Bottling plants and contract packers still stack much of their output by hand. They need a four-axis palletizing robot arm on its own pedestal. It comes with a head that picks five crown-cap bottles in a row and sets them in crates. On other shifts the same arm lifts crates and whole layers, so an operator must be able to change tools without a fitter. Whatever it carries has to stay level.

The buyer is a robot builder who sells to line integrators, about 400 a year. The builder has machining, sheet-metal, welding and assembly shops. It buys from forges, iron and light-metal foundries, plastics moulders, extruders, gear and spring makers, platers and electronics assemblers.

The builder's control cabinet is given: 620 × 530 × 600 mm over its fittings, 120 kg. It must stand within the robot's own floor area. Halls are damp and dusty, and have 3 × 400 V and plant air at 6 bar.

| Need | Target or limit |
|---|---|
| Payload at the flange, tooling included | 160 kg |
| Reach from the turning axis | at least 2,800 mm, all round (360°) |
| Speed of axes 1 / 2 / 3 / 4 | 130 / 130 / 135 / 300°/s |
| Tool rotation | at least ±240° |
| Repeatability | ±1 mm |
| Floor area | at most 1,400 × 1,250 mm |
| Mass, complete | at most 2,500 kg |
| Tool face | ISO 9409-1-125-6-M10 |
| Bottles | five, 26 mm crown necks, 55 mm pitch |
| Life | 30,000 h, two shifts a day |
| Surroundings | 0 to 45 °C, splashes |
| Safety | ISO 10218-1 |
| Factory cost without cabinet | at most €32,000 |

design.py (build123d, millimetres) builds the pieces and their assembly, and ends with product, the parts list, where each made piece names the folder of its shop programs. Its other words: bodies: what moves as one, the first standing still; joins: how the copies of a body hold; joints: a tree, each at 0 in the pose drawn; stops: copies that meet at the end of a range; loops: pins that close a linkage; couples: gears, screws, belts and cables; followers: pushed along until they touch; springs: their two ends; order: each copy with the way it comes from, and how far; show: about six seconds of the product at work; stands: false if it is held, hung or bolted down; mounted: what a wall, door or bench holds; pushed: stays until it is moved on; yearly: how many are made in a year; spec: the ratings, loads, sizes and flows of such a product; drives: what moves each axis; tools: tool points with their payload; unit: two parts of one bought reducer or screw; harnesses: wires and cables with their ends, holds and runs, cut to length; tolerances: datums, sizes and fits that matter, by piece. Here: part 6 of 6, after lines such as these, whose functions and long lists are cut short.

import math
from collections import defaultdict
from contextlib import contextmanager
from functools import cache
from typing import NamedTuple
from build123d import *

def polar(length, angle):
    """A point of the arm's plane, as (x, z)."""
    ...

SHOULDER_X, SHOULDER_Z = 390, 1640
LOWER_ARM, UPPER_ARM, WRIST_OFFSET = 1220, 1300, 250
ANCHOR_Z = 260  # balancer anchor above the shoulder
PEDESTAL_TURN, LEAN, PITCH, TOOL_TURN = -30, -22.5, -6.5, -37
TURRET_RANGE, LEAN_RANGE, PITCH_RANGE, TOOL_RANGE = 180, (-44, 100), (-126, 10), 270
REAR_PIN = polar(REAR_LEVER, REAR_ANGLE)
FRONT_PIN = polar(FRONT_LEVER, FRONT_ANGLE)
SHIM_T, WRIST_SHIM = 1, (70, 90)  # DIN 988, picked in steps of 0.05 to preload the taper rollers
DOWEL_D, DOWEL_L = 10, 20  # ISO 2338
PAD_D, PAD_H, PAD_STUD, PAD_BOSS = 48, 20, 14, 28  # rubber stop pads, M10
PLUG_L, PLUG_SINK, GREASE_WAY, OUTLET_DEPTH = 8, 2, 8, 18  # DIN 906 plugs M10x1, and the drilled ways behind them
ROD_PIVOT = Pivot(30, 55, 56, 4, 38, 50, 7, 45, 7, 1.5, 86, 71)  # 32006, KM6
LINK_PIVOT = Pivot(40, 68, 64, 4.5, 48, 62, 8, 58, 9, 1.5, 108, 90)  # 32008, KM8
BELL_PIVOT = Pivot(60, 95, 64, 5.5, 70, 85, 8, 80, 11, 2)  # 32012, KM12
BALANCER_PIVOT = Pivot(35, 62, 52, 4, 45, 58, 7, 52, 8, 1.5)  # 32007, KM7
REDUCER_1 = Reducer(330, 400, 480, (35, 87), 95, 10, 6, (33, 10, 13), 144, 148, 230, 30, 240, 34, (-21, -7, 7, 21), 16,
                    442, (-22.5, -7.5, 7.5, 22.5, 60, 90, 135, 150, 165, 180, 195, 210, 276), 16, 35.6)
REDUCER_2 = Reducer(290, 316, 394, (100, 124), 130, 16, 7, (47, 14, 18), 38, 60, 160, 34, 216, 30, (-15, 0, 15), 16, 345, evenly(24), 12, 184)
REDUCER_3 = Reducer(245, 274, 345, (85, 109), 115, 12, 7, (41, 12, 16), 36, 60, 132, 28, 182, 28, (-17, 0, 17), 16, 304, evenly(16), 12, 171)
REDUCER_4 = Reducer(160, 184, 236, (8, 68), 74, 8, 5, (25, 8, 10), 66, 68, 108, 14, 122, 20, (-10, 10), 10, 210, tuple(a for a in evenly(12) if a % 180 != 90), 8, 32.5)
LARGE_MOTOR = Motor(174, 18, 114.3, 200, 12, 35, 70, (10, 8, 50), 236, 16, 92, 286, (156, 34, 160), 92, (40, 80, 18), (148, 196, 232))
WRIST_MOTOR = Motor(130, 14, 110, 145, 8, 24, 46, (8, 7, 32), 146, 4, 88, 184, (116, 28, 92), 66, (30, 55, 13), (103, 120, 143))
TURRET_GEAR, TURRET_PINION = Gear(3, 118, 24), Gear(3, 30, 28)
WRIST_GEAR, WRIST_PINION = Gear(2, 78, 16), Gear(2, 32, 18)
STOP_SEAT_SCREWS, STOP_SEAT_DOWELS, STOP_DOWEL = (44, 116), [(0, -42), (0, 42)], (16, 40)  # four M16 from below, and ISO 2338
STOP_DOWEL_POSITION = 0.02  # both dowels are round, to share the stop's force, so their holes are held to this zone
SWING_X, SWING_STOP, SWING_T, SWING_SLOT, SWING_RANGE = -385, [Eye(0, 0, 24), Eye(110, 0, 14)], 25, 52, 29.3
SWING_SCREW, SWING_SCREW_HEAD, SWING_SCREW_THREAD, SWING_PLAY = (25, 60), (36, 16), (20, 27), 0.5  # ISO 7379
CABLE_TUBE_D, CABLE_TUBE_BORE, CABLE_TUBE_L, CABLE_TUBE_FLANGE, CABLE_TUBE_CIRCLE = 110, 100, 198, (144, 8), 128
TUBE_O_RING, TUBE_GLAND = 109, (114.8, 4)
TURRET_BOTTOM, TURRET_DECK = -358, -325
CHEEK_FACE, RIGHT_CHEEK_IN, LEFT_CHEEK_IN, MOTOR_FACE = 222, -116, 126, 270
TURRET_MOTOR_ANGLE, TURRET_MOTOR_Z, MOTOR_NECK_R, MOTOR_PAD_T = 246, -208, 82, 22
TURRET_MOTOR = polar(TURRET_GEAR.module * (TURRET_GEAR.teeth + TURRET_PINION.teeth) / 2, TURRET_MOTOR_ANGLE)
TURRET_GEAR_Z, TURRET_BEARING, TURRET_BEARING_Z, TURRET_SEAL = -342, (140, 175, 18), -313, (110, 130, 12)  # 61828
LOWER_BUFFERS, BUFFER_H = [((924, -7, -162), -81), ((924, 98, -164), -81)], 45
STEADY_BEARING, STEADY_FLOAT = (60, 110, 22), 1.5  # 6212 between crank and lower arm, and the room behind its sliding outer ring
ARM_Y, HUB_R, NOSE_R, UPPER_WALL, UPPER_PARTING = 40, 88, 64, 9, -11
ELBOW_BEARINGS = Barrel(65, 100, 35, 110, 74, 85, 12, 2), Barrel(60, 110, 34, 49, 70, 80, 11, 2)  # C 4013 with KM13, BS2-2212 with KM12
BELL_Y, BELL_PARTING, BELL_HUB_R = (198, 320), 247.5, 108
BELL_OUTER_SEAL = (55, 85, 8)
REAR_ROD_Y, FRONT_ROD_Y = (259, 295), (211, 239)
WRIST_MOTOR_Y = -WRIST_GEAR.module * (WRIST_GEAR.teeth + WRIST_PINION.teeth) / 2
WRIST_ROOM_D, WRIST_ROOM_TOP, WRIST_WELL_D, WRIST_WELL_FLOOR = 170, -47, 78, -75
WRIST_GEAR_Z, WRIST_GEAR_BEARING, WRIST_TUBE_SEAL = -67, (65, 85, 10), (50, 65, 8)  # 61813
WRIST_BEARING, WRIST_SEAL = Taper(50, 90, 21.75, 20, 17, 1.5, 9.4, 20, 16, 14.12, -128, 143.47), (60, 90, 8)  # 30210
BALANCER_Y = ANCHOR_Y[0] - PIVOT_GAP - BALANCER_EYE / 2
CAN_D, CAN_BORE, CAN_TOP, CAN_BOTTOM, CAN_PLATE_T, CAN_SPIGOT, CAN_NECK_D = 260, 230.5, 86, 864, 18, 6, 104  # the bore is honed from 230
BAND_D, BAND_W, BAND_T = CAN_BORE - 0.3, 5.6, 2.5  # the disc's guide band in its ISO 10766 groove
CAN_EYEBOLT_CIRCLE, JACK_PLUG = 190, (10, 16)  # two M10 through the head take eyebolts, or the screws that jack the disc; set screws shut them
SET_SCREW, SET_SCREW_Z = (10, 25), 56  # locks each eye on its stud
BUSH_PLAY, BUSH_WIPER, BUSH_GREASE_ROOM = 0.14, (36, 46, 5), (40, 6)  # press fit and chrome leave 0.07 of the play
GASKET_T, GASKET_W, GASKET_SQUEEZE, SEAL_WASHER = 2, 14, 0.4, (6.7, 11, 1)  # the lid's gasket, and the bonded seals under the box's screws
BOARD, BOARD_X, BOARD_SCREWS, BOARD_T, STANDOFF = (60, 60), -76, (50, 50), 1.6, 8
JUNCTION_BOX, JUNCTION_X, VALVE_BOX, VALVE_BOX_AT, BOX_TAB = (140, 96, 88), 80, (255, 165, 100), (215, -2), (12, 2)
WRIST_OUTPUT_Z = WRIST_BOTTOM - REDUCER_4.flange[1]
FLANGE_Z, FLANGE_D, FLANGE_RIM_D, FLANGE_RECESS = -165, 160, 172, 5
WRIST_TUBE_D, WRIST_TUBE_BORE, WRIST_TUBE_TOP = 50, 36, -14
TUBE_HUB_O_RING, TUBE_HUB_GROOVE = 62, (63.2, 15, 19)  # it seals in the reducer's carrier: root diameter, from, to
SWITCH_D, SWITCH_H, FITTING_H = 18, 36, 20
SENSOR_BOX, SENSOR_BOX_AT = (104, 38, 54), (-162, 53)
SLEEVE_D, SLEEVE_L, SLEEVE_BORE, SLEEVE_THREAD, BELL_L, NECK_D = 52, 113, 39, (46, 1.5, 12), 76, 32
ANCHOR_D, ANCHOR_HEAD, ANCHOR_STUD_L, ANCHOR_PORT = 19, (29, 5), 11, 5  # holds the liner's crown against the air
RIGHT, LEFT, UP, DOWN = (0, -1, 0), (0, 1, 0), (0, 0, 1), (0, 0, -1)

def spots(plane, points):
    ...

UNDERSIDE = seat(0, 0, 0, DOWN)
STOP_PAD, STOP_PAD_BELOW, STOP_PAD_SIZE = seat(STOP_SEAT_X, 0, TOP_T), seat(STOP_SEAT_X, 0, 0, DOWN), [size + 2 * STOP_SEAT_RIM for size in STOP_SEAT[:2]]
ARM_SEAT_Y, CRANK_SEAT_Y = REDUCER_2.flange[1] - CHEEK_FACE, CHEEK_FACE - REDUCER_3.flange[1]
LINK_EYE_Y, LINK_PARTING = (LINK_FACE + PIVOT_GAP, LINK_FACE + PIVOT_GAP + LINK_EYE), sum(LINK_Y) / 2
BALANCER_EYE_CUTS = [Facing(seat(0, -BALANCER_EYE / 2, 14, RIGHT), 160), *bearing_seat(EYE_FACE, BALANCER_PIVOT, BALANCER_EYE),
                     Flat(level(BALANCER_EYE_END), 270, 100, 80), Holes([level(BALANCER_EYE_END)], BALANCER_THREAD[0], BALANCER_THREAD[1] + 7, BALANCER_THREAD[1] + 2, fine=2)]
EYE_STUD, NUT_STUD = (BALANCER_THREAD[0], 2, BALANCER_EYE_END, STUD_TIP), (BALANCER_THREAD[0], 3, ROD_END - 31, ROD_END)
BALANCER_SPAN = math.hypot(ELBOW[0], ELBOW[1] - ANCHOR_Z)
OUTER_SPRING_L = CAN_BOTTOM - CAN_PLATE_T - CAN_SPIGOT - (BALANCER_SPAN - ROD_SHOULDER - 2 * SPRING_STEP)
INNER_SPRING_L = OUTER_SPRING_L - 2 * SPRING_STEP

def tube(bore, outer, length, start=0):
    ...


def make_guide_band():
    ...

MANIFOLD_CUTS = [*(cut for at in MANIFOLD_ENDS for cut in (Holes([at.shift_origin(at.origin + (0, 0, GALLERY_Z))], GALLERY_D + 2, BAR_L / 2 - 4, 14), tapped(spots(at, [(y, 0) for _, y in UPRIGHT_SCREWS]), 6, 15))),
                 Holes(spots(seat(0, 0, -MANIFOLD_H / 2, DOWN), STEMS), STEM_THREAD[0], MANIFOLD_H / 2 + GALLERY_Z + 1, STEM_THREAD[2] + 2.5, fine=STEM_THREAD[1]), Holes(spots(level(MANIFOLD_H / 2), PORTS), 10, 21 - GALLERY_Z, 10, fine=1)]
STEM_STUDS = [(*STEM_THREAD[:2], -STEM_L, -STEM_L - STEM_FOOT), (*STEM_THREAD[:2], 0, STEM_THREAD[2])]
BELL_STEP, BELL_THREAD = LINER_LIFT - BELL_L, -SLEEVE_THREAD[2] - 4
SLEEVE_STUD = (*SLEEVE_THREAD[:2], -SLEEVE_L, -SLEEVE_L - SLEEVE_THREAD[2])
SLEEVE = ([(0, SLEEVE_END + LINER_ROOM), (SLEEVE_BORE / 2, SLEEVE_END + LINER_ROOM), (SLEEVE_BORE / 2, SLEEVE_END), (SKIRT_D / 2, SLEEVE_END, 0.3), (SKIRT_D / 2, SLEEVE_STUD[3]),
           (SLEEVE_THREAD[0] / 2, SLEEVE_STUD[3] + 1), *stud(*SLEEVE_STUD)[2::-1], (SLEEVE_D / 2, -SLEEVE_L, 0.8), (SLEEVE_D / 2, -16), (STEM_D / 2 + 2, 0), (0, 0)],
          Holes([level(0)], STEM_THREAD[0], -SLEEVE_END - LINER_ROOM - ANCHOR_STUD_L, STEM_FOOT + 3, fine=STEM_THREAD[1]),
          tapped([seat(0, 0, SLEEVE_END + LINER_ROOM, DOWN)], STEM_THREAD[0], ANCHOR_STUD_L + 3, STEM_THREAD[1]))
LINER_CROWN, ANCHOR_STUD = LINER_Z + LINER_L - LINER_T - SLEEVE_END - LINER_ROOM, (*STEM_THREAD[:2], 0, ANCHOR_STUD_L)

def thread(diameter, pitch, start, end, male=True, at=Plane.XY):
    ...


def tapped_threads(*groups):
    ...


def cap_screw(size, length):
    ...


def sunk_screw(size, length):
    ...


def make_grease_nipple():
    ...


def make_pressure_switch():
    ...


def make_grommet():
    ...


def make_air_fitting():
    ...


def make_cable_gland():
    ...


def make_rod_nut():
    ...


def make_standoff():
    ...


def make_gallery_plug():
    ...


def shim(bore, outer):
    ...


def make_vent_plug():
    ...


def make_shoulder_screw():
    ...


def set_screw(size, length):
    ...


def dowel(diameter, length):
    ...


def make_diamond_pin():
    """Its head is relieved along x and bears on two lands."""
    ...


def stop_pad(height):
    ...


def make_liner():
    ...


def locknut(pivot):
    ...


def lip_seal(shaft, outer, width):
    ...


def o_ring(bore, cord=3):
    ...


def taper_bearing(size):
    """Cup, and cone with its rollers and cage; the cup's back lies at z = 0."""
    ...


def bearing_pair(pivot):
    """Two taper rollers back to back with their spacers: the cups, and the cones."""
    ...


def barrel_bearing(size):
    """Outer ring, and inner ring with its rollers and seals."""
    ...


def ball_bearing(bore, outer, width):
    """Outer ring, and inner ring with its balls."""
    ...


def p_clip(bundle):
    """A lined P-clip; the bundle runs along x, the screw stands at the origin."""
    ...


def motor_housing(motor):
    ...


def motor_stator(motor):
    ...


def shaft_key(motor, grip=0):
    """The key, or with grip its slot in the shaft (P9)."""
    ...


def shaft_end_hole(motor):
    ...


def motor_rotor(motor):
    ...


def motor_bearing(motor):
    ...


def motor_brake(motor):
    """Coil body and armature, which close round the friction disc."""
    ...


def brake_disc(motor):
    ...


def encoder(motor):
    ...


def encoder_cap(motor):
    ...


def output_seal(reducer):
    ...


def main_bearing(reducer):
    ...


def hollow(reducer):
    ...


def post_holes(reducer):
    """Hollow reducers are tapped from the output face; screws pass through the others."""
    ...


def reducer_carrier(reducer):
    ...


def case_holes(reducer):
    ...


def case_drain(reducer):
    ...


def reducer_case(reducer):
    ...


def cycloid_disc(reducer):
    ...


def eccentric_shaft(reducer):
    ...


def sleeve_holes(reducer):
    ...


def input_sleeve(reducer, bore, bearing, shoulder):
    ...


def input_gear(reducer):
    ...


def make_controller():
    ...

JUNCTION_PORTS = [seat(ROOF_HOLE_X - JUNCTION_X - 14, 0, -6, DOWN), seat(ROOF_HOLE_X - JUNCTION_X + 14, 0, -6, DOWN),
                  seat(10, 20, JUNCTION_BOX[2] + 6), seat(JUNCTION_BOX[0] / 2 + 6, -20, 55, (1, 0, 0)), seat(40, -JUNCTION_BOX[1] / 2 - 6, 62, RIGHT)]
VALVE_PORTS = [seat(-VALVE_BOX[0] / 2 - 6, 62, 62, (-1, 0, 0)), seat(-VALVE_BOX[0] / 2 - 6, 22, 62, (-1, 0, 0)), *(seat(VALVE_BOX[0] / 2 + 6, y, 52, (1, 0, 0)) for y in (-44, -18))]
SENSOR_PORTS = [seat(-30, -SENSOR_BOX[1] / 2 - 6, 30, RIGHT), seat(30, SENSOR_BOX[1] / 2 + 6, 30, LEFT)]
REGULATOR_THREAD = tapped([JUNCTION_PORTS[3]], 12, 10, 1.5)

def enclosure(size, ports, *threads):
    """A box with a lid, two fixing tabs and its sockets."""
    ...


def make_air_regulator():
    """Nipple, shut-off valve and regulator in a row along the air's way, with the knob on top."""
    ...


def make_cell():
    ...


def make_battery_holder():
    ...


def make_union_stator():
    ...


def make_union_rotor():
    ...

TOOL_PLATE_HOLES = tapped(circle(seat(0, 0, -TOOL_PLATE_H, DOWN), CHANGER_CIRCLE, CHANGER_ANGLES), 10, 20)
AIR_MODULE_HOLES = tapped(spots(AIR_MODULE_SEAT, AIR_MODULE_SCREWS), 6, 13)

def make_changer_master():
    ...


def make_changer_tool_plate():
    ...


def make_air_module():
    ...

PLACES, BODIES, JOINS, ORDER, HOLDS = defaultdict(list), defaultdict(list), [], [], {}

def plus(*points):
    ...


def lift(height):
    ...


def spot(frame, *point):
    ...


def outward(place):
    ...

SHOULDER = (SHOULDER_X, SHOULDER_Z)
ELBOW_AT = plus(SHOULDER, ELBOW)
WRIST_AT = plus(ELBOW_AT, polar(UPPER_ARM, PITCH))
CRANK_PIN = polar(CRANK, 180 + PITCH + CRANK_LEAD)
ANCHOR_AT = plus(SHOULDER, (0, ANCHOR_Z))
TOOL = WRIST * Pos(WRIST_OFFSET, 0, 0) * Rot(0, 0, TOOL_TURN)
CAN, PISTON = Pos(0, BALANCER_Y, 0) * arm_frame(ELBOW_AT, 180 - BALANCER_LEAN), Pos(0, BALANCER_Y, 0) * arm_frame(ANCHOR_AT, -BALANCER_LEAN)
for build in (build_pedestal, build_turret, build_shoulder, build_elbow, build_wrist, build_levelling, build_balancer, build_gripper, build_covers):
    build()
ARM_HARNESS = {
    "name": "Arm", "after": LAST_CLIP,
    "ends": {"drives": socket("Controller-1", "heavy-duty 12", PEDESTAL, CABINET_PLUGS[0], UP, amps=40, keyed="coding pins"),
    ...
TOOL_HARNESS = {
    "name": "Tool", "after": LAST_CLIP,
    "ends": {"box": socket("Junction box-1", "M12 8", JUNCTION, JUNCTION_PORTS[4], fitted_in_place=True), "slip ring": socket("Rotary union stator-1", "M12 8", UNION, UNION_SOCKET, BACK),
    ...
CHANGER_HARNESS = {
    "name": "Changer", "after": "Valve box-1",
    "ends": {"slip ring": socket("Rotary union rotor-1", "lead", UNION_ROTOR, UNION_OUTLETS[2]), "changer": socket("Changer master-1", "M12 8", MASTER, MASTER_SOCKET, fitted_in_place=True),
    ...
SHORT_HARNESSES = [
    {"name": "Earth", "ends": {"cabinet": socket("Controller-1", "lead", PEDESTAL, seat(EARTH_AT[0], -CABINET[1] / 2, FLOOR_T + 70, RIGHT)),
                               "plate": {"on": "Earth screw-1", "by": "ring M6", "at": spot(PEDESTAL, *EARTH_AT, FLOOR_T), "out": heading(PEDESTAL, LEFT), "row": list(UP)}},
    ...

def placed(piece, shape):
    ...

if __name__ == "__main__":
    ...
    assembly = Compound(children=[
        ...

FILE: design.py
        *placed("Reducer 1 input", input_sleeve(REDUCER_1, CABLE_TUBE_D + 6, TURRET_BEARING, TURRET_BEARING_Z - TURRET_BOTTOM + REDUCER_1.flange[1])),  # Reducer 1 input
        *placed("Reducer 1 O ring", o_ring(REDUCER_1.body_d + 4)),  # Reducer 1 O ring
        *placed("Reducer 2 case", reducer_case(REDUCER_2)),  # Reducer 2 case
        *placed("Reducer 2 carrier", reducer_carrier(REDUCER_2)),  # Reducer 2 carrier
        *placed("Reducer 2 main bearing", main_bearing(REDUCER_2)),  # Reducer 2 main bearing
        *placed("Reducer 2 seal", output_seal(REDUCER_2)),  # Reducer 2 seal
        *placed("Reducer 2 cycloid disc", cycloid_disc(REDUCER_2)),  # Reducer 2 cycloid disc
        *placed("Reducer 2 eccentric shaft", eccentric_shaft(REDUCER_2)),  # Reducer 2 eccentric shaft
        *placed("Reducer 2 input", input_gear(REDUCER_2)),  # Reducer 2 input
        *placed("Reducer 2 O ring", o_ring(REDUCER_2.body_d + 4)),  # Reducer 2 O ring
        *placed("Reducer 3 case", reducer_case(REDUCER_3)),  # Reducer 3 case
        *placed("Reducer 3 carrier", reducer_carrier(REDUCER_3)),  # Reducer 3 carrier
        *placed("Reducer 3 main bearing", main_bearing(REDUCER_3)),  # Reducer 3 main bearing
        *placed("Reducer 3 seal", output_seal(REDUCER_3)),  # Reducer 3 seal
        *placed("Reducer 3 cycloid disc", cycloid_disc(REDUCER_3)),  # Reducer 3 cycloid disc
        *placed("Reducer 3 eccentric shaft", eccentric_shaft(REDUCER_3)),  # Reducer 3 eccentric shaft
        *placed("Reducer 3 input", input_gear(REDUCER_3)),  # Reducer 3 input
        *placed("Reducer 3 O ring", o_ring(REDUCER_3.body_d + 4)),  # Reducer 3 O ring
        *placed("Reducer 4 case", reducer_case(REDUCER_4)),  # Reducer 4 case
        *placed("Reducer 4 carrier", reducer_carrier(REDUCER_4)),  # Reducer 4 carrier
        *placed("Reducer 4 main bearing", main_bearing(REDUCER_4)),  # Reducer 4 main bearing
        *placed("Reducer 4 seal", output_seal(REDUCER_4)),  # Reducer 4 seal
        *placed("Reducer 4 cycloid disc", cycloid_disc(REDUCER_4)),  # Reducer 4 cycloid disc
        *placed("Reducer 4 eccentric shaft", eccentric_shaft(REDUCER_4)),  # Reducer 4 eccentric shaft
        *placed("Reducer 4 input", input_sleeve(REDUCER_4, WRIST_TUBE_D + 4, WRIST_GEAR_BEARING, WRIST_ROOM_TOP - WRIST_OUTPUT_Z)),  # Reducer 4 input
        *placed("Reducer 4 O ring", o_ring(REDUCER_4.body_d + 4)),  # Reducer 4 O ring
        *placed("Servo housing", motor_housing(LARGE_MOTOR)),  # Servo housing
        *placed("Servo stator", motor_stator(LARGE_MOTOR)),  # Servo stator
        *placed("Servo rotor", motor_rotor(LARGE_MOTOR)),  # Servo rotor
        *placed("Servo bearing", motor_bearing(LARGE_MOTOR)),  # Servo bearing
        *placed("Servo brake", motor_brake(LARGE_MOTOR)),  # Servo brake
        *placed("Servo brake disc", brake_disc(LARGE_MOTOR)),  # Servo brake disc
        *placed("Servo encoder", encoder(LARGE_MOTOR)),  # Servo encoder
        *placed("Servo cap", encoder_cap(LARGE_MOTOR)),  # Servo cap
        *placed("Servo key", shaft_key(LARGE_MOTOR)),  # Servo key
        *placed("Servo O ring", o_ring(round(LARGE_MOTOR.pilot + 4))),  # Servo O ring
        *placed("Wrist servo housing", motor_housing(WRIST_MOTOR)),  # Wrist servo housing
        *placed("Wrist servo stator", motor_stator(WRIST_MOTOR)),  # Wrist servo stator
        *placed("Wrist servo rotor", motor_rotor(WRIST_MOTOR)),  # Wrist servo rotor
        *placed("Wrist servo bearing", motor_bearing(WRIST_MOTOR)),  # Wrist servo bearing
        *placed("Wrist servo brake", motor_brake(WRIST_MOTOR)),  # Wrist servo brake
        *placed("Wrist servo brake disc", brake_disc(WRIST_MOTOR)),  # Wrist servo brake disc
        *placed("Wrist servo encoder", encoder(WRIST_MOTOR)),  # Wrist servo encoder
        *placed("Wrist servo cap", encoder_cap(WRIST_MOTOR)),  # Wrist servo cap
        *placed("Wrist servo key", shaft_key(WRIST_MOTOR)),  # Wrist servo key
        *placed("Wrist servo O ring", o_ring(round(WRIST_MOTOR.pilot + 4))),  # Wrist servo O ring
        *placed("Rod bearing outer ring", bearing_pair(ROD_PIVOT)[0]),  # Rod bearing outer ring
        *placed("Rod bearing inner ring", bearing_pair(ROD_PIVOT)[1]),  # Rod bearing inner ring
        *placed("Link bearing outer ring", bearing_pair(LINK_PIVOT)[0]),  # Link bearing outer ring
        *placed("Link bearing inner ring", bearing_pair(LINK_PIVOT)[1]),  # Link bearing inner ring
        *placed("Bell crank bearing outer ring", bearing_pair(BELL_PIVOT)[0]),  # Bell crank bearing outer ring
        *placed("Bell crank bearing inner ring", bearing_pair(BELL_PIVOT)[1]),  # Bell crank bearing inner ring
        *placed("Balancer bearing outer ring", bearing_pair(BALANCER_PIVOT)[0]),  # Balancer bearing outer ring
        *placed("Balancer bearing inner ring", bearing_pair(BALANCER_PIVOT)[1]),  # Balancer bearing inner ring
        *placed("Elbow floating bearing outer ring", barrel_bearing(ELBOW_BEARINGS[0])[0]),  # Elbow floating bearing outer ring
        *placed("Elbow floating bearing inner ring", barrel_bearing(ELBOW_BEARINGS[0])[1]),  # Elbow floating bearing inner ring
        *placed("Elbow bearing outer ring", barrel_bearing(ELBOW_BEARINGS[1])[0]),  # Elbow bearing outer ring
        *placed("Elbow bearing inner ring", barrel_bearing(ELBOW_BEARINGS[1])[1]),  # Elbow bearing inner ring
        *placed("Wrist bearing outer ring", taper_bearing(WRIST_BEARING)[0]),  # Wrist bearing outer ring
        *placed("Wrist bearing inner ring", taper_bearing(WRIST_BEARING)[1]),  # Wrist bearing inner ring
        *placed("Steady bearing outer ring", ball_bearing(*STEADY_BEARING)[0]),  # Steady bearing outer ring
        *placed("Steady bearing inner ring", ball_bearing(*STEADY_BEARING)[1]),  # Steady bearing inner ring
        *placed("Turret gear bearing outer ring", ball_bearing(*TURRET_BEARING)[0]),  # Turret gear bearing outer ring
        *placed("Turret gear bearing inner ring", ball_bearing(*TURRET_BEARING)[1]),  # Turret gear bearing inner ring
        *placed("Wrist gear bearing outer ring", ball_bearing(*WRIST_GEAR_BEARING)[0]),  # Wrist gear bearing outer ring
        *placed("Wrist gear bearing inner ring", ball_bearing(*WRIST_GEAR_BEARING)[1]),  # Wrist gear bearing inner ring
        *placed("Rod locknut", locknut(ROD_PIVOT)),  # Rod locknut
        *placed("Rod seal", lip_seal(*ROD_PIVOT.seal)),  # Rod seal
        *placed("Link locknut", locknut(LINK_PIVOT)),  # Link locknut
        *placed("Link seal", lip_seal(*LINK_PIVOT.seal)),  # Link seal
        *placed("Bell crank locknut", locknut(BELL_PIVOT)),  # Bell crank locknut
        *placed("Bell crank seal", lip_seal(*BELL_PIVOT.seal)),  # Bell crank seal
        *placed("Bell crank outer seal", lip_seal(*BELL_OUTER_SEAL)),  # Bell crank outer seal
        *placed("Balancer locknut", locknut(BALANCER_PIVOT)),  # Balancer locknut
        *placed("Balancer seal", lip_seal(*BALANCER_PIVOT.seal)),  # Balancer seal
        *placed("Rod wiper", lip_seal(*BUSH_WIPER)),  # Rod wiper
        *placed("Guide band", make_guide_band()),  # Guide band
        *placed("Turret seal", lip_seal(*TURRET_SEAL)),  # Turret seal
        *placed("Cable tube O ring", o_ring(TUBE_O_RING)),  # Cable tube O ring
        *placed("Elbow floating locknut", locknut(ELBOW_BEARINGS[0])),  # Elbow floating locknut
        *placed("Elbow locknut", locknut(ELBOW_BEARINGS[1])),  # Elbow locknut
        *placed("Wrist seal", lip_seal(*WRIST_SEAL)),  # Wrist seal
        *placed("Wrist tube seal", lip_seal(*WRIST_TUBE_SEAL)),  # Wrist tube seal
        *placed("Wrist tube O ring", o_ring(TUBE_HUB_O_RING)),  # Wrist tube O ring
        *placed("Controller", make_controller()),  # Controller
        *placed("Junction box", enclosure(JUNCTION_BOX, JUNCTION_PORTS, REGULATOR_THREAD)),  # Junction box
        *placed("Air regulator", make_air_regulator()),  # Air regulator
        *placed("Sensor box", enclosure(SENSOR_BOX, SENSOR_PORTS)),  # Sensor box
        *placed("Valve box", enclosure(VALVE_BOX, VALVE_PORTS)),  # Valve box
        *placed("Rotary union stator", make_union_stator()),  # Rotary union stator
        *placed("Rotary union rotor", make_union_rotor()),  # Rotary union rotor
        *placed("Changer master", make_changer_master()),  # Changer master
        *placed("Changer tool plate", make_changer_tool_plate()),  # Changer tool plate
        *placed("Changer air module", make_air_module()),  # Changer air module
        *placed("Liner", make_liner()),  # Liner
        *placed("Air fitting", make_air_fitting()),  # Air fitting
        *placed("Pressure switch", make_pressure_switch()),  # Pressure switch
        *placed("Grommet", make_grommet()),  # Grommet
        *placed("Gallery plug", make_gallery_plug()),  # Gallery plug
        *placed("Stop pad", stop_pad(PAD_H)),  # Stop pad
        *placed("Stop buffer", stop_pad(BUFFER_H)),  # Stop buffer
        *placed("Grease nipple", make_grease_nipple()),  # Grease nipple
        *placed("Battery holder", make_battery_holder()),  # Battery holder
        *placed("Cell", make_cell()),  # Cell
        *placed("Standoff", make_standoff()),  # Standoff
        *placed("Cable gland", make_cable_gland()),  # Cable gland
        *placed("Sealing washer", tube(*SEAL_WASHER)),  # Sealing washer
        *placed("Vent plug", make_vent_plug()),  # Vent plug
        *placed("Wrist shim", shim(*WRIST_SHIM)),  # Wrist shim
        *placed("Earth screw", cap_screw(6, 12)),  # Earth screw
        *placed("Eye set screw", set_screw(*SET_SCREW)),  # Eye set screw
        *placed("Jacking plug", set_screw(*JACK_PLUG)),  # Jacking plug
        *placed("Swing stop screw", make_shoulder_screw()),  # Swing stop screw
        *placed("Rod nut", make_rod_nut()),  # Rod nut
        *placed("Dowel", dowel(DOWEL_D, DOWEL_L)),  # Dowel
        *placed("Diamond pin", make_diamond_pin()),  # Diamond pin
        *placed("Stop dowel", dowel(*STOP_DOWEL)),  # Stop dowel
        *placed("Clip 10", p_clip(10)),  # Clip 10
        *placed("Clip 13", p_clip(13)),  # Clip 13
        *placed("Clip 16", p_clip(16)),  # Clip 16
        *placed("Clip 20", p_clip(20)),  # Clip 20
        *placed("Clip 23", p_clip(23)),  # Clip 23
        *placed("Clip 25", p_clip(25)),  # Clip 25
        *placed("Clip 38", p_clip(38)),  # Clip 38
        *placed("Screw M3x6", cap_screw(3, 6)),  # Screw M3x6
        *placed("Screw M3x10", cap_screw(3, 10)),  # Screw M3x10
        *placed("Screw M4x6", cap_screw(4, 6)),  # Screw M4x6
        *placed("Screw M4x12", cap_screw(4, 12)),  # Screw M4x12
        *placed("Screw M5x10", cap_screw(5, 10)),  # Screw M5x10
        *placed("Screw M5x16", cap_screw(5, 16)),  # Screw M5x16
        *placed("Screw M6x8", cap_screw(6, 8)),  # Screw M6x8
        *placed("Screw M6x12", cap_screw(6, 12)),  # Screw M6x12
        *placed("Screw M6x16", cap_screw(6, 16)),  # Screw M6x16
        *placed("Screw M6x20", cap_screw(6, 20)),  # Screw M6x20
        *placed("Screw M6x35", cap_screw(6, 35)),  # Screw M6x35
        *placed("Screw M6x50", cap_screw(6, 50)),  # Screw M6x50
        *placed("Screw M8x12", cap_screw(8, 12)),  # Screw M8x12
        *placed("Screw M8x20", cap_screw(8, 20)),  # Screw M8x20
        *placed("Screw M8x30", cap_screw(8, 30)),  # Screw M8x30
        *placed("Screw M8x35", cap_screw(8, 35)),  # Screw M8x35
        *placed("Screw M8x80", cap_screw(8, 80)),  # Screw M8x80
        *placed("Screw M10x20", cap_screw(10, 20)),  # Screw M10x20
        *placed("Screw M10x25", cap_screw(10, 25)),  # Screw M10x25
        *placed("Screw M10x30", cap_screw(10, 30)),  # Screw M10x30
        *placed("Screw M10x35", cap_screw(10, 35)),  # Screw M10x35
        *placed("Screw M10x50", cap_screw(10, 50)),  # Screw M10x50
        *placed("Screw M10x60", cap_screw(10, 60)),  # Screw M10x60
        *placed("Screw M12x35", cap_screw(12, 35)),  # Screw M12x35
        *placed("Screw M12x60", cap_screw(12, 60)),  # Screw M12x60
        *placed("Screw M16x40", cap_screw(16, 40)),  # Screw M16x40
        *placed("Screw M16x55", cap_screw(16, 55)),  # Screw M16x55
        *placed("Screw M16x100", cap_screw(16, 100)),  # Screw M16x100
        *placed("Screw M16x120", cap_screw(16, 120)),  # Screw M16x120
        *placed("Screw M16x140", cap_screw(16, 140)),  # Screw M16x140
        *placed("Screw M20x55", cap_screw(20, 55)),  # Screw M20x55
        *placed("Screw M20x80", cap_screw(20, 80)),  # Screw M20x80
        *placed("Sunk screw M4x12", sunk_screw(4, 12)),  # Sunk screw M4x12
        *placed("Sunk screw M6x20", sunk_screw(6, 20)),  # Sunk screw M6x20
    ])

# ================================================================ the product
YELLOW, GREY, BLACK, ANODISED = "#f2c200 paint", "#45474a paint", "#1c1c1e paint", "#1b1b1d anodised"


def made(piece, material, finish, **more):
    return {piece: {"folder": piece.lower().replace(" ", "_"), "material": material, "finish": finish, **more}}


def bought(name, material, finish, grams, **more):
    return {"bought": name, "material": material, "finish": finish, "grams": grams, **more}


def seal_piece(shaft, outer, width):
    return bought(f"rotary shaft seal {shaft} x {outer} x {width}, type A, nbr", "rubber NBR", "black rubber", round(outer * width / 16))


def locknut_piece(size, grams):
    return bought(f"locknut DIN 981 KM{size.bore // 5}, self-locking", "steel", "blackened steel", grams, threads=[thread(size.bore, size.pitch, 0, size.nut_w, False)])


def bearing_pieces(kind, name, grams):
    return {f"{kind} {ring} ring": bought(name, "bearing steel 100Cr6", "ground steel", mass) for ring, mass in zip(("outer", "inner"), grams)}


def reducer_pieces(axis, reducer, name, grams):
    holes = {"case": [case_holes(reducer), *case_drain(reducer)], "carrier": [post_holes(reducer)], "input": [sleeve_holes(reducer)] if hollow(reducer) else []}
    pieces = {f"Reducer {axis} O ring": {"bought": f"ORING {reducer.body_d + 4}x3"}, f"Reducer {axis} seal": bought(name, "rubber NBR", "black rubber", round(reducer.carrier_d * reducer.seal_w / 16))}
    for part, mass in zip(("case", "carrier", "main bearing", "cycloid disc", "eccentric shaft", "input"), grams):
        finish = (YELLOW if reducer is REDUCER_4 else BLACK) if part == "case" else "ground steel"
        threads = tapped_threads(*(group for group in holes.get(part, []) if group.thread))
        pieces[f"Reducer {axis} {part}"] = bought(name, "steel", finish, mass, **({"threads": threads} if threads else {}))
    return pieces


def motor_pieces(kind, motor, name, grams):
    parts = (("housing", "aluminium", BLACK), ("stator", "electrical steel and copper", "copper"), ("rotor", "steel", "ground steel"), ("bearing", "steel", "ground steel"),
             ("brake", "steel", "zinc steel"), ("brake disc", "steel", "blackened steel"), ("encoder", "aluminium", "aluminium"), ("cap", "PBT-GF30", "#c8281e plastic"))
    pieces = {f"{kind} {part}": bought(name, material, finish, mass) for (part, material, finish), mass in zip(parts, grams)}
    pieces[f"{kind} rotor"]["threads"] = tapped_threads(shaft_end_hole(motor))
    pieces[f"{kind} key"] = bought("parallel key DIN6885 A {} x {} x {}, steel C45".format(*motor.key), "steel C45", "steel", grams[-1])
    pieces[f"{kind} O ring"] = {"bought": f"ORING {round(motor.pilot + 4)}x3"}
    return pieces


def point(at, y=0):
    return [at[0], y, at[1]]


def hinge(name, parent, child, at, axis=LEFT, **more):
    return {"name": name, "type": "hinge", "on": parent, "moves": child, "at": at, "axis": list(axis), **more}


def stop_dowel_fits(face):
    holes = [list(at.offset(-STOP_DOWEL[1] / 4).origin) for at in spots(face, STOP_SEAT_DOWELS)]
    return {"general": "ISO 2768-mK", "datums": [list(face.from_local_coords((STOP_SEAT_SCREWS[0] / 2, 0))), holes[0]],
            "features": [{"at": at, "size": "H7", "position": STOP_DOWEL_POSITION} for at in holes]}


def reach_to(radius, height):
    """Axes 2 and 3 that bring the flange to a radius and height."""
    x, z = radius - WRIST_OFFSET - SHOULDER_X, height - FLANGE_Z - SHOULDER_Z
    span = math.hypot(x, z)
    lower = math.atan2(z, x) + math.acos((LOWER_ARM ** 2 + span ** 2 - UPPER_ARM ** 2) / (2 * LOWER_ARM * span))
    upper = math.atan2(z - LOWER_ARM * math.sin(lower), x - LOWER_ARM * math.cos(lower))
    return {"J2": round(90 - math.degrees(lower) - LEAN, 1), "J3": round(PITCH - math.degrees(upper), 1)}


J2_RANGE, J3_RANGE = [angle - LEAN for angle in LEAN_RANGE], [PITCH - angle for angle in PITCH_RANGE[::-1]]
STROKE_RANGE = [math.floor(LOWER_ARM - ANCHOR_Z - BALANCER_SPAN), math.ceil(math.dist(polar(LOWER_ARM, 90 - LEAN_RANGE[1]), (0, ANCHOR_Z)) - BALANCER_SPAN)]
TOOL_AXIS = plus(WRIST_AT, (WRIST_OFFSET, WRIST_OUTPUT_Z))

product = {
    "name": "Four-axis palletizing robot, 160 kg, with bottle gripper",
    "yearly": 400,
    "pieces": {
        **made("Floor plate", "mild steel S235", BLACK),
        **made("Leg", "cast iron", GREY),
        **made("Pedestal top", "cast iron", GREY),
        **made("Seat ring", "cast iron", BLACK),
        **made("Turret cable tube", "steel C45", "blackened steel"),
        **made("Turret gear", "case-hardening steel 16MnCr5", "ground steel"),
        **made("Turret", "ductile iron", YELLOW),
        **made("Stop dog", "mild steel S235", YELLOW),
        **made("Stop striker", "structural steel S355", YELLOW),
        **made("Stop seat", "structural steel S355", "blackened steel"),
        **made("Swing stop", "structural steel S355", "blackened steel"),
        **made("Turret pinion", "case-hardening steel 16MnCr5", "ground steel"),
        **made("Battery box", "aluminium A356", YELLOW),
        **made("Battery lid", "mild steel S235", YELLOW),
        **made("Battery gasket", "rubber EPDM", "black rubber"),
        **made("Battery board", "FR4", "green plastic"),
        **made("Lower arm", "ductile iron", YELLOW),
        **made("Crank", "ductile iron", YELLOW),
        **made("Crank spigot", "alloy steel 42CrMo4", "ground steel"),
        **made("Right motor plate", "cast iron", YELLOW),
        **made("Left motor plate", "cast iron", YELLOW),
        **made("Upper arm", "ductile iron", YELLOW),
        **made("Right elbow shaft", "alloy steel 42CrMo4", "blackened steel"),
        **made("Left elbow shaft", "alloy steel 42CrMo4", "blackened steel"),
        **made("Elbow retainer", "steel C45", "blackened steel"),
        **made("Link pin", "alloy steel 42CrMo4", "ground steel"),
        **made("Curved link", "ductile iron", YELLOW),
        **made("Link cap", "aluminium 6061-T6", ANODISED),
        **made("Wrist housing", "aluminium A356", YELLOW),
        **made("Wrist gear", "case-hardening steel 16MnCr5", "ground steel"),
        **made("Wrist pinion", "case-hardening steel 16MnCr5", "ground steel"),
        **made("Tool flange", "steel C45", "blackened steel"),
        **made("Wrist cable tube", "steel C45", "blackened steel"),
        **made("Wrist shaft", "alloy steel 42CrMo4", "ground steel"),
        **made("Wrist cap", "aluminium 6061-T6", ANODISED),
        **made("Rod pin", "alloy steel 42CrMo4", "ground steel"),
        **made("Front rod", "ductile iron", YELLOW),
        **made("Rear rod", "ductile iron", YELLOW),
        **made("Rod cap", "aluminium 6061-T6", ANODISED),
        **made("Pin cap", "aluminium 6061-T6", ANODISED),
        **made("Bell crank", "aluminium A356", YELLOW),
        **made("Bell crank spacer", "steel C45", "blackened steel"),
        **made("Cable hood", "aluminium A356", YELLOW),
        **made("Can head", "structural steel S355", YELLOW, threads=[thread(*EYE_STUD)]),
        **made("Can tube", "structural steel S355", YELLOW),
        **made("Can foot", "structural steel S355", YELLOW),
        **made("Guide bush", "phosphor bronze", "bronze"),
        **made("Balancer rod", "alloy steel 42CrMo4", "chrome", threads=[thread(*EYE_STUD), thread(*NUT_STUD)]),
        **made("Spring disc", "structural steel S355", "blackened steel"),
        **made("Outer spring", "spring steel", "blackened steel"),
        **made("Inner spring", "spring steel", "blackened steel"),
        **made("Spring guide", "acetal (POM)", "white plastic"),
        **made("Can eye", "ductile iron", YELLOW, threads=tapped_threads(BALANCER_EYE_CUTS[-1])),
        **made("Rod eye", "ductile iron", YELLOW, threads=tapped_threads(BALANCER_EYE_CUTS[-1])),
        **made("Balancer cap", "aluminium 6061-T6", ANODISED),
        **made("Balancer pin", "alloy steel 42CrMo4", "blackened steel"),
        **made("Arm cover", "mild steel S235", YELLOW),
        **made("Cable hanger", "mild steel S235", BLACK),
        **made("Cable stay", "mild steel S235", BLACK),
        **made("Rod cable cover", "mild steel S235", YELLOW),
        **made("Valve shelf", "stainless steel 304", "stainless steel"),
        **made("Changer adapter", "aluminium 6061-T6", ANODISED),
        **made("Gripper post", "aluminium 6061-T6", ANODISED),
        **made("Gripper plate", "aluminium 6061-T6", ANODISED),
        **made("Frame upright", "aluminium 6061-T6", ANODISED),
        **made("Manifold", "aluminium 6061-T6", ANODISED, threads=tapped_threads(*MANIFOLD_CUTS)),
        **made("Guide bar", "aluminium 6061-T6", ANODISED),
        **made("Frame plate", "stainless steel 304", "stainless steel"),
        **made("Stem", "aluminium 6061-T6", ANODISED, threads=[thread(*end) for end in STEM_STUDS]),
        **made("Sleeve", "acetal (POM)", "#45434a plastic", threads=[*tapped_threads(*SLEEVE[1:]), thread(*SLEEVE_STUD)]),
        **made("Liner anchor", "acetal (POM)", "#45434a plastic", threads=[thread(*ANCHOR_STUD)]),
        **made("Centring bell", "acetal (POM)", "#45434a plastic", threads=[thread(*SLEEVE_THREAD[:2], BELL_THREAD, 0, False)]),
        **reducer_pieces(1, REDUCER_1, "hollow cycloidal reducer, 3100 N m, 35.6:1", (44000, 24000, 2500, 4900, 800, 5500)),
        **reducer_pieces(2, REDUCER_2, "cycloidal reducer, 4400 N m, 184:1", (17000, 28000, 2400, 6500, 2000, 1100)),
        **reducer_pieces(3, REDUCER_3, "cycloidal reducer, 3700 N m, 171:1", (14000, 17000, 1600, 3800, 1200, 1000)),
        **reducer_pieces(4, REDUCER_4, "hollow cycloidal reducer, 490 N m, 32.5:1", (9500, 3900, 450, 950, 170, 1200)),
        **motor_pieces("Servo", LARGE_MOTOR, "AC servo motor 5.5 kW (13 kW in short moves), 30 N m, 4000 rpm, 400 V 20 A, with 90 V brake and absolute encoder", (5500, 10500, 7500, 370, 3000, 200, 250, 250, 30)),
        **motor_pieces("Wrist servo", WRIST_MOTOR, "AC servo motor 2.5 kW, 8 N m, 4000 rpm, 400 V 5.5 A, with 90 V brake and absolute encoder", (2000, 3300, 2200, 120, 1000, 80, 250, 120, 14)),
        **bearing_pieces("Rod bearing", "matched pair of taper roller bearings 32006 with spacers, 30 x 55 x 56, 48 over the cups", (260, 290)),
        **bearing_pieces("Link bearing", "matched pair of taper roller bearings 32008 with spacers, 40 x 68 x 64, 55 over the cups", (400, 470)),
        **bearing_pieces("Bell crank bearing", "matched pair of taper roller bearings 32012 with spacers, 60 x 95 x 64, 53 over the cups", (720, 930)),
        **bearing_pieces("Balancer bearing", "matched pair of taper roller bearings 32007 with spacers, 35 x 62 x 52, 44 over the cups", (290, 330)),
        **bearing_pieces("Elbow floating bearing", "sealed toroidal roller bearing C 4013-2CS5V, clearance C2, 65 x 100 x 35", (400, 650)),
        **bearing_pieces("Elbow bearing", "sealed spherical roller bearing BS2-2212-2RS, clearance C2, 60 x 110 x 34", (550, 750)),
        **bearing_pieces("Wrist bearing", "taper roller bearing 30210, 50 x 90 x 21.75", (180, 360)),
        **bearing_pieces("Steady bearing", "ball bearing 6212-2RS C3, 60 x 110 x 22", (380, 400)),
        **bearing_pieces("Turret gear bearing", "ball bearing 61828, 140 x 175 x 18", (420, 430)),
        **bearing_pieces("Wrist gear bearing", "ball bearing 61813, 65 x 85 x 10", (60, 70)),
        "Rod locknut": locknut_piece(ROD_PIVOT, 40),
        "Rod seal": seal_piece(*ROD_PIVOT.seal),
        "Link locknut": locknut_piece(LINK_PIVOT, 85),
        "Link seal": seal_piece(*LINK_PIVOT.seal),
        "Bell crank locknut": locknut_piece(BELL_PIVOT, 170),
        "Bell crank seal": seal_piece(*BELL_PIVOT.seal),
        "Bell crank outer seal": seal_piece(*BELL_OUTER_SEAL),
        "Balancer locknut": locknut_piece(BALANCER_PIVOT, 55),
        "Balancer seal": seal_piece(*BALANCER_PIVOT.seal),
        "Rod wiper": bought("wiper seal {} x {} x {}, metal-cased, nbr".format(*BUSH_WIPER), "rubber NBR", "black rubber", 10),
        "Guide band": bought(f"piston guide tape {BAND_W} x {BAND_T}, PTFE with bronze, cut to length", "PTFE", "#6b5a44 plastic", 30),
        "Cable tube O ring": {"bought": f"ORING {TUBE_O_RING}x3"},
        "Turret seal": seal_piece(*TURRET_SEAL),
        "Elbow floating locknut": locknut_piece(ELBOW_BEARINGS[0], 200),
        "Elbow locknut": locknut_piece(ELBOW_BEARINGS[1], 170),
        "Wrist seal": seal_piece(*WRIST_SEAL),
        "Wrist tube seal": seal_piece(*WRIST_TUBE_SEAL),
        "Wrist tube O ring": {"bought": f"ORING {TUBE_HUB_O_RING}x3"},
        "Controller": bought("robot controller in its cabinet, 3 x 400 V 15 kVA, with servo amplifier and two-channel stop circuit", "steel", GREY, 120000),
        "Junction box": bought("tool interface box with M12 sockets and air bulkhead, 24 V", "aluminium", "#b4b4b0 paint", 900, threads=tapped_threads(REGULATOR_THREAD)),
        "Air regulator": bought("miniature air regulator, 0.5 to 8 bar, with shut-off valve and M12x1.5 swivel nipple", "PA6", "black plastic", 190, threads=[thread(12, 1.5, -9, 0)]),
        "Sensor box": bought("sensor distribution box with M12 plug and M8 socket, 24 V, IP67", "aluminium", "#b4b4b0 paint", 230),
        "Valve box": bought("valve terminal in a steel enclosure, 24 V 5 W, 6 bar, with a 2 bar regulator for the grip line", "steel", "#b4b4b0 paint", 4500),
        "Rotary union stator": bought("rotary union for two 6 mm air lines, 10 bar, with an eight-way 2 A slip ring", "aluminium", ANODISED, 650),
        "Rotary union rotor": bought("rotary union for two 6 mm air lines, 10 bar, with an eight-way 2 A slip ring", "stainless steel", "stainless steel", 450),
        "Changer master": bought("ball-lock tool changer for 160 kg with air and signal modules", "aluminium", ANODISED, 3200),
        "Changer tool plate": bought("ball-lock tool changer for 160 kg with air and signal modules", "aluminium", ANODISED, 2600, threads=tapped_threads(TOOL_PLATE_HOLES, AIR_MODULE_HOLES)),
        "Changer air module": bought("ball-lock tool changer for 160 kg with air and signal modules", "aluminium", "copper", 450),
        "Liner": bought("inflatable bottle gripper liner for 26 mm crown necks, with a stiffening ring moulded into its flange", "rubber NBR", "black rubber", 20),
        "Air fitting": bought("push-in fitting M10x1 for 6 mm tube", "brass", "nickel", 14, threads=[thread(10, 1, -7, 0)]),
        "Pressure switch": bought("pressure switch 0 to 10 bar, 24 V, M10x1, with four-pole M8 socket", "brass", "nickel", 45, threads=[thread(10, 1, -7, 0)]),
        "Grommet": bought("slit cable entry insert 34 x 40 for a 13 mm bundle", "rubber NBR", "black rubber", 20),
        "Gallery plug": bought("sealing screw plug M16x12", "steel", "zinc steel", 15, threads=[thread(16, 2, -12, 0)]),
        "Stop pad": bought("rubber buffer 48 x 20 with M10 stud", "rubber", "black rubber", 75, threads=[thread(10, 1.5, -PAD_STUD, 0)]),
        "Stop buffer": bought("rubber buffer 48 x 45 with M10 stud, 70 Shore A", "rubber", "black rubber", 130, threads=[thread(10, 1.5, -PAD_STUD, 0)]),
        "Grease nipple": bought("grease nipple M10x1, DIN 71412 A, straight", "steel", "zinc steel", 6, threads=[thread(10, 1, -5.5, 0)]),
        "Battery holder": bought("battery holder 4 x D with spring clips and leads, 6 V", "PP", "black plastic", 55),
        "Cell": bought("alkaline cell D (LR20), 1.5 V", "steel", "nickel", 140),
        "Standoff": bought("hexagon standoff M3 x 8, male and female", "brass", "nickel", 2, threads=[thread(3, 0.5, -6, 0), thread(3, 0.5, STANDOFF - 6, STANDOFF, False)]),
        "Cable gland": bought("cable gland M12x1.5 for 3.5 to 7 mm, IP68, with its sealing ring", "PA6", "black plastic", 4, threads=[thread(12, 1.5, -8, 0)]),
        "Sealing washer": bought("bonded sealing washer M6, 6.7 x 11 x 1, steel with an nbr lip", "steel", "zinc steel", 0.5),
        "Vent plug": bought("screw plug M10x1, DIN 906", "steel", "zinc steel", 4, threads=[thread(10, 1, -PLUG_L, 0)]),
        "Wrist shim": bought("shim ring DIN 988, 70 x 90 x 1", "steel", "ground steel", 19),
        "Earth screw": {"bought": "ISO4762 M6x12", "finish": "zinc steel"},
        "Eye set screw": {"bought": "ISO4026 M{}x{}".format(*SET_SCREW), "finish": "blackened steel"},
        "Jacking plug": {"bought": "ISO4026 M{}x{}".format(*JACK_PLUG), "finish": "blackened steel"},
        "Swing stop screw": bought("shoulder screw 25 x 60 with M20 thread, to ISO 7379, class 12.9", "steel", "blackened steel", 410, threads=[thread(SWING_SCREW_THREAD[0], 2.5, -SWING_SCREW_THREAD[1], 0)]),
        "Rod nut": bought("all-metal self-locking nut M24, class 10", "steel", "zinc steel", 110, threads=[thread(24, 3, 0, 21.5, False)]),
        "Dowel": {"bought": f"ISO2338 {DOWEL_D}x{DOWEL_L}"},
        "Diamond pin": bought(f"hardened dowel pin {DOWEL_D} r6 x {DOWEL_L}, steel, with a relieved g6 head (diamond pin)", "hardened steel, 60 HRC", "ground steel", 10),
        "Stop dowel": {"bought": "ISO2338 {}x{}".format(*STOP_DOWEL)},
        "Clip 10": bought("cushioned cable clamp 10 mm, M6", "steel", "zinc steel", 11),
        "Clip 13": bought("cushioned cable clamp 13 mm, M6", "steel", "zinc steel", 12),
        "Clip 16": bought("cushioned cable clamp 16 mm, M6", "steel", "zinc steel", 14),
        "Clip 20": bought("cushioned cable clamp 20 mm, M6", "steel", "zinc steel", 16),
        "Clip 23": bought("cushioned cable clamp 23 mm, M6", "steel", "zinc steel", 17),
        "Clip 25": bought("cushioned cable clamp 25 mm, M6", "steel", "zinc steel", 18),
        "Clip 38": bought("cushioned cable clamp 38 mm, M6", "steel", "zinc steel", 25),
        **{piece: {"bought": f"{'ISO10642' if piece.startswith('Sunk') else 'ISO4762'} {piece.split()[-1]}", "finish": "blackened steel"} for piece in PLACES if "crew M" in piece},
    },
    "bodies": dict(BODIES),
    # Screws are class 12.9, set with thread locker; air threads take thread sealant.
    "joins": JOINS,
    "tolerances": {"Pedestal top": stop_dowel_fits(STOP_PAD), "Stop seat": stop_dowel_fits(UNDERSIDE)},

    # The controller keeps the arms between 22 and 167 degrees to each other, so each of J2 and J3 has its whole range with the other near the middle of its own.
    "joints": [
        hinge("J1", "base", "turret", [0, 0, SHOULDER_Z + TURRET_BOTTOM], UP, range=[PEDESTAL_TURN - TURRET_RANGE, PEDESTAL_TURN + TURRET_RANGE]),
        hinge("J2", "turret", "lower arm", point(SHOULDER, ARM_SEAT_Y), range=J2_RANGE, after={"J3": PITCH + 23.3}),
        hinge("J3", "turret", "crank", point(SHOULDER, CRANK_SEAT_Y), range=J3_RANGE, after={"J2": 62 - LEAN}),
        hinge("elbow", "lower arm", "upper arm", point(ELBOW_AT, ARM_Y)),
        hinge("link pivot", "crank", "link", point(plus(SHOULDER, CRANK_PIN), LINK_PARTING)),
        hinge("bell crank pivot", "lower arm", "bell crank", point(ELBOW_AT, BELL_PARTING)),
        hinge("rear rod pivot", "turret", "rear rod", point(plus(SHOULDER, REAR_PIN), REAR_ROD_Y[1])),
        hinge("wrist pivot", "upper arm", "wrist", point(WRIST_AT, ARM_Y)),
        hinge("front rod pivot", "bell crank", "front rod", point(plus(ELBOW_AT, FRONT_PIN), FRONT_ROD_Y[0])),
        hinge("J4", "wrist", "tool", point(TOOL_AXIS), UP, range=[-TOOL_RANGE - TOOL_TURN, TOOL_RANGE - TOOL_TURN]),
        hinge("balancer pivot", "lower arm", "balancer can", point(ELBOW_AT, BALANCER_Y)),
        {**hinge("balancer stroke", "balancer can", "balancer rod", list((CAN * lift(CAN_BOTTOM)).position), outward(CAN), range=STROKE_RANGE), "type": "slide"},
        hinge("turret gear", "turret", "turret gear", [0, 0, SHOULDER_Z + TURRET_GEAR_Z], UP),
        hinge("rotor 1", "turret", "rotor 1", [*TURRET_MOTOR, SHOULDER_Z + TURRET_MOTOR_Z], UP),
        hinge("rotor 2", "turret", "rotor 2", point(SHOULDER, -MOTOR_FACE)),
        hinge("rotor 3", "turret", "rotor 3", point(SHOULDER, MOTOR_FACE)),
        hinge("wrist gear", "wrist", "wrist gear", point(TOOL_AXIS), UP),
        hinge("rotor 4", "wrist", "rotor 4", point(plus(WRIST_AT, (WRIST_OFFSET, 0)), WRIST_MOTOR_Y), UP),
        hinge("swing stop", "base", "swing stop", spot(PLACES["Swing stop"][0], 0, 0, SWING_T / 2), UP, range=[-SWING_RANGE, SWING_RANGE]),
    ],
    "stops": [{"joint": "swing stop", "at": way * SWING_RANGE, "between": ["Swing stop-1", "Stop seat-1"]} for way in (-1, 1)],
    "followers": [{"joint": "swing stop", "between": ["Swing stop-1", "Stop striker-1"], "pushed": True}],
    "loops": [{"between": bodies, "at": point(at, y), "axis": list(LEFT)} for bodies, at, y in (
        (["link", "upper arm"], plus(ELBOW_AT, CRANK_PIN), LINK_PARTING), (["rear rod", "bell crank"], plus(ELBOW_AT, REAR_PIN), REAR_ROD_Y[1]),
        (["front rod", "wrist"], plus(WRIST_AT, FRONT_PIN), FRONT_ROD_Y[1]), (["balancer rod", "turret"], ANCHOR_AT, BALANCER_Y))],
    "couples": [
        {"follows": "turret gear", "drive": "J1", "ratio": -REDUCER_1.ratio, "between": ["Reducer 1 input-1", "Reducer 1 carrier-1"], "unit": True},
        {"follows": "rotor 1", "drive": "turret gear", "ratio": -TURRET_GEAR.teeth / TURRET_PINION.teeth, "between": ["Turret pinion-1", "Turret gear-1"]},
        {"follows": "rotor 2", "drive": "J2", "ratio": REDUCER_2.ratio, "between": ["Reducer 2 input-1", "Reducer 2 carrier-1"], "unit": True},
        {"follows": "rotor 3", "drive": "J3", "ratio": REDUCER_3.ratio, "between": ["Reducer 3 input-1", "Reducer 3 carrier-1"], "unit": True},
        {"follows": "wrist gear", "drive": "J4", "ratio": REDUCER_4.ratio, "between": ["Reducer 4 input-1", "Reducer 4 carrier-1"], "unit": True},
        {"follows": "rotor 4", "drive": "wrist gear", "ratio": -WRIST_GEAR.teeth / WRIST_PINION.teeth, "between": ["Wrist pinion-1", "Wrist gear-1"]},
    ],
    # Rated: the motor's torque x the ratio x 0.8, or the reducer's rating if that is less; peak: 2.5 times that.
    # Within the arms' common limit, 160 kg ask 2900 N m of J3 and 7000 N m of J2, of which the balancer leaves 3500 at most.
    "drives": [
        {"joint": "J1", "by": ["Servo stator-1", "Servo rotor-1"], "rated": 3100, "peak": 7800, "speed": 130, "brake": True},
        {"joint": "J2", "by": ["Servo stator-2", "Servo rotor-2"], "rated": 4400, "peak": 11000, "speed": 130, "brake": True},
        {"joint": "J3", "by": ["Servo stator-3", "Servo rotor-3"], "rated": 3700, "peak": 9300, "speed": 135, "brake": True},
        {"joint": "J4", "by": ["Wrist servo stator-1", "Wrist servo rotor-1"], "rated": 490, "peak": 1200, "speed": 300, "brake": True},
    ],
    "tools": [{"on": "Tool flange-1", "at": list((TOOL * lift(FLANGE_Z)).position), "payload_kg": 160}],
    # The springs ride in the can and are pressed between its foot and the rod's disc: 5 kN upright, 19 kN at most.
    "springs": [{"copy": f"{piece}-1", "from": ["balancer rod", spot(PLACES[piece][0], 0, 0, length)], "to": ["balancer can", spot(PLACES[piece][0], 0, 0, 0)]}
                for piece, length in (("Outer spring", OUTER_SPRING_L), ("Inner spring", INNER_SPRING_L))],
    "harnesses": [ARM_HARNESS, TOOL_HARNESS, CHANGER_HARNESS, *SHORT_HARNESSES],
    "order": ORDER,
    "show": [
        {"move": {**reach_to(2300, 1750), "J4": -TOOL_TURN}, "seconds": 1.1},
        {"move": reach_to(2300, 1350), "seconds": 0.6},
        {"move": reach_to(1900, 2100), "seconds": 0.8},
        {"move": {"J1": 110, "J4": -160, **reach_to(2600, 1700)}, "seconds": 1.4},
        {"move": reach_to(2700, 1150), "seconds": 0.7},
        {"move": reach_to(2300, 1900), "seconds": 0.7},
        {"move": {"J1": 0, "J2": 0, "J3": 0, "J4": 0}, "seconds": 1.4},
    ],
    "stands": False,
    "mounted": ["Floor plate-1"],
    # 1940 kg with pedestal and controller; the floor plate (200 kg) and the tooling (30 kg) are estimates.
    "spec": {"grams": 2170000, "mates": [["Tool flange-1", "PCD 125"]],
             "flows": [{"of": "air", "bar": 2, "in": spot(PLACES["Air fitting"][0], 0, 0, FITTING_H - 2), "out": spot(PLACES["Liner anchor"][-1], (ANCHOR_D + SLEEVE_BORE) / 4, 0, -ANCHOR_PORT), "bore": 4}]},
}
